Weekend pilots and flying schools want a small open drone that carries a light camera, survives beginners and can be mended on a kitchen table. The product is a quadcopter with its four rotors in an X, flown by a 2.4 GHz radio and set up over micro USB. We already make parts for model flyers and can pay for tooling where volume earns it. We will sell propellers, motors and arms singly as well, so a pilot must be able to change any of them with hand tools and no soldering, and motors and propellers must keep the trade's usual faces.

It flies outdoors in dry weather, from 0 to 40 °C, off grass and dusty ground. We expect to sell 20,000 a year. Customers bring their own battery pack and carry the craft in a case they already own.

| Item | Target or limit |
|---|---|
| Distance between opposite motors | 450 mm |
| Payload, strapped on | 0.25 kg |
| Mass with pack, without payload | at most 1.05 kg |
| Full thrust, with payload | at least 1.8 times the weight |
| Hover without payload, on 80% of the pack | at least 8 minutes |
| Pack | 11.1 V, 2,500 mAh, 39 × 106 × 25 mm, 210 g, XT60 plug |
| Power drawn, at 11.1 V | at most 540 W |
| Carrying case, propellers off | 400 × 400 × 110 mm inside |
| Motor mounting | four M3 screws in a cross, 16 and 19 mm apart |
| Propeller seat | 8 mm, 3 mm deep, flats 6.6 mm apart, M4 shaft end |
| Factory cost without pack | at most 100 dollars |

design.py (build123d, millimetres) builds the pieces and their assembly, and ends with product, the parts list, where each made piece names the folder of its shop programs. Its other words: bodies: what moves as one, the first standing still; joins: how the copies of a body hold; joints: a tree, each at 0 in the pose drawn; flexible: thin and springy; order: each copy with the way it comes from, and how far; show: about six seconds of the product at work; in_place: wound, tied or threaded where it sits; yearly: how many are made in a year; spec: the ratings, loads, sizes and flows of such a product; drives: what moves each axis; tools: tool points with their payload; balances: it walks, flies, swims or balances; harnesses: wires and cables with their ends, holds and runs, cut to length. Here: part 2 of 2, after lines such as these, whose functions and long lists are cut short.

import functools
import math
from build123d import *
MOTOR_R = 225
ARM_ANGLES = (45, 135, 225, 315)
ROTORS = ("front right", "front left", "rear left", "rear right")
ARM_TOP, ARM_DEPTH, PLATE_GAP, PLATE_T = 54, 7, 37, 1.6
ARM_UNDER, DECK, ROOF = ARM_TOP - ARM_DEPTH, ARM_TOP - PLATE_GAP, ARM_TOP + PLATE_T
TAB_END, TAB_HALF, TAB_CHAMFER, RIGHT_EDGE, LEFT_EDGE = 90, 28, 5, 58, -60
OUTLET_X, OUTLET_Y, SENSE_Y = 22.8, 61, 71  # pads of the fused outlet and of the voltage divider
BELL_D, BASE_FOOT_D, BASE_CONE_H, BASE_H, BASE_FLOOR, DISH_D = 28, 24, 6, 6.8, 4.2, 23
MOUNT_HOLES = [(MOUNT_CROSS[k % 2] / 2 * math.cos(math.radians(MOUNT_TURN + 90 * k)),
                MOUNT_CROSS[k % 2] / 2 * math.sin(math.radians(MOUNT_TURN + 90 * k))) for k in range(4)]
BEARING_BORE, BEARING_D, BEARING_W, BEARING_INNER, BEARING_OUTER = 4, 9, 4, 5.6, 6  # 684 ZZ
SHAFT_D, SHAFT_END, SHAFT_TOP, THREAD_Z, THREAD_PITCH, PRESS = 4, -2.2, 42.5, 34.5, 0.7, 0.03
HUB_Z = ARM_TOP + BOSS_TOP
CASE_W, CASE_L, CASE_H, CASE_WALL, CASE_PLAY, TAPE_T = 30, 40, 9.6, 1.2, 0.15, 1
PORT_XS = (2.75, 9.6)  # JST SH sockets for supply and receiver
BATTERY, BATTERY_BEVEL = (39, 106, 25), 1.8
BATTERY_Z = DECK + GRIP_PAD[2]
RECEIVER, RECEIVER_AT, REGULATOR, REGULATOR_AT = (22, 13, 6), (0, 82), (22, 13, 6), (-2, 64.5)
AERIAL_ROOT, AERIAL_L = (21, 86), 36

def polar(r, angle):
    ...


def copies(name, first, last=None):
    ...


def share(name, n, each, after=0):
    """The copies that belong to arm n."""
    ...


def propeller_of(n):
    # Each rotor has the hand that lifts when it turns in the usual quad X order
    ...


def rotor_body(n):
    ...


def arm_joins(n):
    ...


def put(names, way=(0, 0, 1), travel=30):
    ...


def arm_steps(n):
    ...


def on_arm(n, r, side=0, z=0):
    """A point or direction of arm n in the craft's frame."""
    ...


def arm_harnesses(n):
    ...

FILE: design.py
def body_harnesses():
    unit_z, plug = DECK + TAPE_T + 3, {"by": "XT60", "at": on_arm(2, 72, 0, 25), "row": on_arm(2, -1), "amps": 60}  # for the minutes that a pack lasts; 30 A without end
    end, ports = REGULATOR_AT[0] + REGULATOR[0] / 2, "by wire colour; exchanged, they do no harm"
    return [{"name": "Main lead", "after": "Bottom plate-1",  # XT60: pin 1 is minus, pin 2 plus
             "ends": {"plate": {"board": "Bottom plate-1", "ref": "J5", "out": [-1, 0.2, 0.4]}, "plug": {**plug, "out": on_arm(2, 0, 1), "mates": "Battery lead.plug"}},
             "holds": {"relief": {"tie": "Bottom plate-1", "at": [LEFT_EDGE + 3, 8, DECK + 4.8], "along": [-0.7, 0.7, 0]}},
             "runs": [["plate", 20, "relief", 41, [-66, 25, 24], "plug"]],
             "wires": [["VBAT", "plate.1", "plug.2", "AWG12 silicone red", 4 * MOTOR_AMPS], ["GND", "plate.2", "plug.1", "AWG12 silicone black", 4 * MOTOR_AMPS]]},
            {"name": "Battery lead",
             "ends": {"pack": {"on": "Battery-1", "by": "lead", "at": [-11, BATTERY[1] / 2, 35], "out": [-0.3, 1, 0], "row": [1, 0, 0], "pitch": 5},
                      "plug": {**plug, "out": on_arm(2, 0, -1), "mates": "Main lead.plug"}},
             "runs": [["pack", 44, [-22, 67, 31], "plug"]],
             "wires": [["VBAT", "pack.1", "plug.2", "AWG12 silicone red", 4 * MOTOR_AMPS], ["GND", "pack.2", "plug.1", "AWG12 silicone black", 4 * MOTOR_AMPS]]},
            {"name": "Balance lead",  # for the charger; in flight its idle plug is tucked between the pack and the top plate
             "ends": {"pack": {"on": "Battery-1", "by": "lead", "at": [0, BATTERY[1] / 2, 32], "out": [0, 1, 0], "row": [1, 0, 0], "pitch": 2},
                      "plug": {"on": "Battery-1", "by": "JST XH 4", "at": [-7, 44, BATTERY_Z + BATTERY[2] + 2.9], "out": [0, 1, 0], "row": [1, 0, 0]}},
             "runs": [["pack", 35, "plug"]],
             "wires": [[net, f"pack.{k}", f"plug.{k}", f"AWG22 silicone {colour}", 0.3]
                       for k, (net, colour) in enumerate((("GND", "black"), ("CELL1", "blue"), ("CELL2", "yellow"), ("VBAT", "red")), 1)]},
            {"name": "Regulator in", "after": "Regulator-1",
             "ends": {"plate": {"board": "Bottom plate-1", "ref": "J6", "out": [-1, 0, 0.3]},
                      "unit": {"on": "Regulator-1", "by": "lead", "at": [end, OUTLET_Y, unit_z], "out": [1, 0, 0], "row": [0, 1, 0], "pitch": 2.2}},
             "runs": [["plate", 14, "unit"]],
             "wires": [["VFUSED", "plate.1", "unit.1", "AWG22 silicone red", 0.3], ["GND", "plate.2", "unit.2", "AWG22 silicone black", 0.3]]},
            {"name": "Regulator out", "after": "@controller",
             "ends": {"unit": {"on": "Regulator-1", "by": "lead", "at": [end, REGULATOR_AT[1] + 3, unit_z], "out": [1, 0, 0.5], "row": [0, 1, 0], "pitch": 1},
                      "divider": {"board": "Bottom plate-1", "ref": "J7", "out": [-1, 0, 0.5]},
                      "fc": {"board": "Flight board-1", "ref": "J5", "keyed": ports}},
             "holds": {"fork": {"at": [9, 65, 30], "along": [-0.4, -0.4, 0.8]},
                       "roof": {"by": "tape", "on": "Top plate-1", "at": [PORT_XS[0], 43, ARM_TOP - 1], "along": [0, -1, 0]}},
             "runs": [["unit", 11, "fork", 37, [5, 59, 46], "roof", 30, "fc"], ["divider", 21, "fork"]],
             "wires": [["+5V", "unit.1", "fc.1", "AWG28 red", 0.3], ["GND", "unit.2", "fc.2", "AWG28 black", 0.3], ["VSENSE", "divider.1", "fc.3", "AWG28 yellow", 0.001]]},
            {"name": "Receiver lead", "after": "@controller",
             "ends": {"unit": {"on": "Receiver-1", "by": "lead", "at": [RECEIVER_AT[0], RECEIVER_AT[1] - 4, unit_z + RECEIVER[2] / 2], "out": [0, -0.3, 1], "row": [1, 0, 0], "pitch": 1},
                      "fc": {"board": "Flight board-1", "ref": "J6", "keyed": ports}},
             "holds": {"roof": {"by": "tape", "on": "Top plate-1", "at": [PORT_XS[1], 43, ARM_TOP - 1], "along": [0, -1, 0]}},
             "runs": [["unit", 55, [8, 68, 45], "roof", 30, "fc"]],
             "wires": [["+5V", "fc.1", "unit.1", "AWG28 red", 0.1], ["GND", "fc.2", "unit.2", "AWG28 black", 0.1], ["LINK", "unit.3", "fc.3", "AWG28 white", 0.01]]}]


def aerial(name, side):
    """Glued to a corner of the front tab and stiffened by shrink tube; the two tips stand in free air, square to each other."""
    z, (x, y), way = DECK + TAPE_T + 1, AERIAL_ROOT, [side, 1, 0]
    tip = Vector(side * x, y, z) + Vector(way).normalized() * AERIAL_L
    return {"name": f"{name} aerial", "after": "Receiver-1",
            "ends": {"unit": {"on": "Receiver-1", "by": "lead", "at": [side * RECEIVER[0] / 2, RECEIVER_AT[1] - 3, z], "out": [side, 0.3, 0]},
                     "tip": {"by": "open", "at": [round(v, 1) for v in tip], "out": [-side, -1, 0]}},
            "holds": {"corner": {"by": "glue", "on": "Bottom plate-1", "at": [side * x, y, z - 0.8], "along": way}},
            "runs": [["unit", 12.4, "corner"], {"via": ["corner", AERIAL_L, "tip"], "cover": "grey shrink"}],
            "cables": [{"kind": "coax 1.13", "d": 1.13, "from": "unit", "to": "tip"}]}


ARMS = (1, 2, 3, 4)
THROTTLE_HEADERS = (2, 1, 4, 3)
VOLTS, MOTOR_AMPS, PEAK_AMPS, THRUST = 11.1, 9, 12, 6
FRAME_COLOUR = "#b4b0d8 plastic"
BEARING = "BEARING 684"

product = {
    "name": "450 mm X quadcopter",
    "yearly": 20000,
    "pieces": {
        "Bottom plate": {"folder": "bottom_plate", "material": "FR4", "finish": FRAME_COLOUR},
        "Top plate": {"folder": "top_plate", "material": "FR4", "finish": FRAME_COLOUR},
        "Arm": {"folder": "arm", "material": "PA6-GF30", "finish": FRAME_COLOUR},
        "Motor base": {"folder": "motor_base", "material": "aluminium 6061-T6", "finish": "dark grey anodised",
                       "threads": [{"male": False, "d": 3, "pitch": 0.5, "from": [x, y, 0], "to": [x, y, BASE_FLOOR]} for x, y in MOUNT_HOLES]},
        "Lamination": {"folder": "lamination", "material": "electrical steel M270-35A", "finish": "steel"},
        "Motor shaft": {"folder": "motor_shaft", "material": "stainless steel 420", "finish": "stainless steel",
                        "threads": [{"male": True, "d": SHAFT_D, "pitch": THREAD_PITCH, "from": [0, 0, THREAD_Z], "to": [0, 0, SHAFT_TOP]}]},
        "Bell cap": {"folder": "bell_cap", "material": "aluminium 6061-T6", "finish": "aluminium"},
        "Rotor ring": {"folder": "rotor_ring", "material": "mild steel S235", "finish": "nickel"},
        "Propeller CW": {"folder": "propeller_cw", "material": "PA6-GF30", "finish": "#bfd3a8 plastic"},
        "Propeller CCW": {"folder": "propeller_ccw", "material": "PA6-GF30", "finish": "#a9cbd2 plastic"},
        "Propeller washer": {"folder": "propeller_washer", "material": "aluminium 6061-T6", "finish": "aluminium"},
        "Speed board": {"folder": "speed_board", "material": "FR4", "finish": "green"},
        "Heat spreader": {"folder": "heat_spreader", "material": "aluminium 1050-H14", "finish": "aluminium"},
        "Gap pad": {"folder": "gap_pad", "material": "silicone", "finish": "grey rubber"},
        "Flight board": {"folder": "flight_board", "material": "FR4", "finish": "green"},
        "Controller tray": {"folder": "controller_tray", "material": "ABS", "finish": "#ecebc4 plastic"},
        "Controller cover": {"folder": "controller_cover", "material": "ABS", "finish": "#ecebc4 plastic"},
        "Controller tape": {"folder": "controller_tape", "material": "foam", "finish": "light grey foam"},
        "Unit tape": {"folder": "unit_tape", "material": "foam", "finish": "light grey foam"},
        "Grip pad": {"folder": "grip_pad", "material": "rubber EPDM", "finish": "light grey rubber"},
        "Insert": {"bought": "INSERT M2.5x4"},
        "Frame screw": {"bought": "ISO7380 M2.5x6", "finish": "blackened steel"},  # 0.35 N m, with a nylon locking patch
        "Motor screw": {"bought": "ISO4762 M3x8", "finish": "blackened steel"},  # 0.2 N m (22 MPa under the head), with thread locker
        "Case screw": {"bought": "TAPPING 1.7x6"},
        "Propeller nut": {"bought": "ISO10511 M4"},  # 0.6 N m over its drag; right-handed on all four, as the flats carry the torque
        "E clip": {"bought": "DIN6799 3.2"},
        "Bearing outer ring": {"bought": BEARING},
        "Bearing inner ring": {"bought": BEARING},
        "Thrust washer": {"bought": "brass shim washer 4 x 5.6 x 0.5", "material": "brass", "finish": "brass", "grams": 0.05},
        "Stator winding": {"bought": "enamelled copper wire 2 x 0.4, class 180, as a three-phase motor winding, 6 turns a tooth in star, 920 KV, 12 A",
                           "material": "copper", "finish": "copper", "grams": 6.2},
        "Slot insulation": {"bought": "epoxy resin for slot insulation, class F, 500 V; a powder that melts on the hot stack and cures 0.15 thick", "material": "epoxy resin", "finish": "green plastic", "grams": 0.4},
        "Rotor magnet": {"bought": "neodymium arc magnet N45SH, 12 x 4.2 x 1.3", "material": "neodymium alloy", "finish": "nickel", "grams": 0.5},
        "Bullet socket": {"bought": "3.5 mm bullet socket, gold plated, 40 A", "material": "brass", "finish": "gold", "grams": 0.5},
        "Shrink sleeve": {"bought": "heat-shrink tube 19 mm, 2:1", "material": "polyolefin", "finish": "grey plastic", "grams": 1.2, "flexible": True},
        "Cable tie": {"bought": "cable tie 2.5 x 100, nylon, 80 N", "material": "pa66", "finish": FRAME_COLOUR, "grams": 0.25, "flexible": True},
        "Lead tie": {"bought": "cable tie 2.5 x 60, nylon, 80 N", "material": "pa66", "finish": FRAME_COLOUR, "grams": 0.15, "flexible": True},
        "Battery": {"bought": "lithium polymer flight pack, 3S 11.1 V, 2500 mAh, 30C, with XT60 lead and JST XH balance lead",
                    "material": "pouch cells in shrink film", "finish": "#d8d5a6 plastic", "grams": 210},
        "Battery strap": {"bought": "hook-and-loop strap 20 x 200", "material": "fabric", "finish": "grey fabric", "grams": 3, "flexible": True},
        "Receiver": {"bought": "2.4 GHz diversity receiver, one-wire serial link with telemetry, 5 V 0.1 A, two coaxial aerials", "material": "cased board", "finish": "black plastic", "grams": 4},
        "Regulator": {"bought": "step-down regulator module, 7 to 26 V in, 5 V 1.5 A out, short-circuit proof", "material": "sleeved board", "finish": "black plastic", "grams": 5},
    },
    "bodies": {"frame": [], **{f"{name} rotor": rotor_body(n) for n, name in zip(ARMS, ROTORS)}},
    "joins": [*[join for n in ARMS for join in arm_joins(n)],
              ["Controller tape-1", "Top plate-1", "glue"], ["Controller tray-1", "Controller tape-1", "glue"],
              *[[copy, "Bottom plate-1", "glue"] for copy in ["Grip pad-1", *copies("Unit tape", 1, 2)]],
              ["Receiver-1", "Unit tape-1", "glue"], ["Regulator-1", "Unit tape-2", "glue"],
              ["Battery strap-1", "Battery-1", "tie"], ["Battery strap-1", "Bottom plate-1", "tie"]],  # closed by hook and loop, and opened by hand
    "joints": [{"name": f"{name} propeller", "type": "hinge", "on": "frame", "moves": f"{name} rotor", "at": [*polar(MOTOR_R, angle), HUB_Z], "axis": [0, 0, 1]}
               for name, angle in zip(ROTORS, ARM_ANGLES)],
    # 920 rpm/V is 0.0104 N m an ampere: 9 A without end, 12 A for a minute. By blade-element sums a rotor lifts 2 N at 4,700 rpm (hover),
    # 5.2 N at 7,500 rpm, and 5.9 N at 8,000 rpm and 12 A.
    "drives": [{"joint": f"{name} propeller", "by": [f"Stator winding-{n}", f"Rotor ring-{n}"], "rated": 0.09, "peak": 0.12, "speed": 45000, "brake": False}
               for n, name in zip(ARMS, ROTORS)],
    # The payload stands on the rear tab, strapped through its two slots; with all of it the rear rotors carry 55% of the weight.
    "tools": [{"on": "Bottom plate-1", "at": [0, -(BATTERY[1] / 2 + TAB_END) / 2, DECK], "payload_kg": 0.25}],
    "balances": True,  # it flies
    # Rails: 11.1 V from the pack through the XT60 and the bottom plate, 10 A in hover and 48 A at the current limit; through a 1.5 A fuse
    # to the regulator, and from it 5 V, 0.3 A to flight board and receiver; 3.3 V on the flight board. Motor n hangs on speed board n by
    # "Motor n"; that board is fed by "Supply n" and commanded by "Throttle n". Its shunt holds the motor to 12 A (a fresh pack would drive 16)
    # and stops a stalled one; its thermistor cuts back at 100 C. As on all such craft, no fuse or cut-off lies between pack and motors.
    # Inertial sensor and barometer are on the flight board, which also reads the pack's voltage by "Regulator out": at 10.8 V it warns by
    # sounder, lamp and telemetry, and at 10.2 V it lands. There are no brakes or encoders.
    # Stop: disarming ends the throttle pulses, loss of the radio starts a landing, and parting the XT60 isolates everything.
    # The solder joints on the plate are brushed over with silicone, which isn't drawn
    # The flight board takes firmware and settings by USB, the speed boards through test pads; firmware is no part of this design
    "harnesses": [*[harness for n in ARMS for harness in arm_harnesses(n)], *body_harnesses(), aerial("Left", -1), aerial("Right", 1)],
    "order": [*[step for n in ARMS for step in arm_steps(n)],
              {"group": "controller", "steps": [put("Controller tray-1"), put("Flight board-1"), put("Controller cover-1"), put(copies("Case screw", 1, 2), (0, 0, -1))]},
              put("Bottom plate-1"), put(["Grip pad-1", *copies("Unit tape", 1, 2)]), put(["Receiver-1", "Regulator-1"]),
              {"put": ["Battery strap-1"], "in_place": "threaded"},  # while the plate is open; it stays there as a slack loop
              *[step for n in ARMS for step in (put(f"@arm {n}", travel=60), put(share("Frame screw", n, 2, 16), (0, 0, -1)))],
              put("Top plate-1"), put(copies("Frame screw", 1, 16)), put("Controller tape-1"), put("@controller"),
              put("Battery-1", (0, -1, 0), 150),  # through the loop, which is then drawn tight from the right
              put([propeller_of(n) for n in ARMS]), put(copies("Propeller washer", 1, 4)), put(copies("Propeller nut", 1, 4))],
    "show": [{"move": {f"{name} propeller": 360 * (other if n % 2 else -clockwise) for n, name in zip(ARMS, ROTORS)}, "seconds": 2, "steady": True}
             for clockwise, other in ((2, 2), (7, 7), (14, 11))],
    "spec": {"grams": 930, "volts": VOLTS, "watts": 540, "size": [None, None, 96],
             "loads": [{"on": "Motor base-1", "newtons": THRUST, "way": [0, 0, 1], "at": on_arm(1, MOTOR_R, 0, ARM_TOP + BEARING_W)}]},  # alike on each arm
}
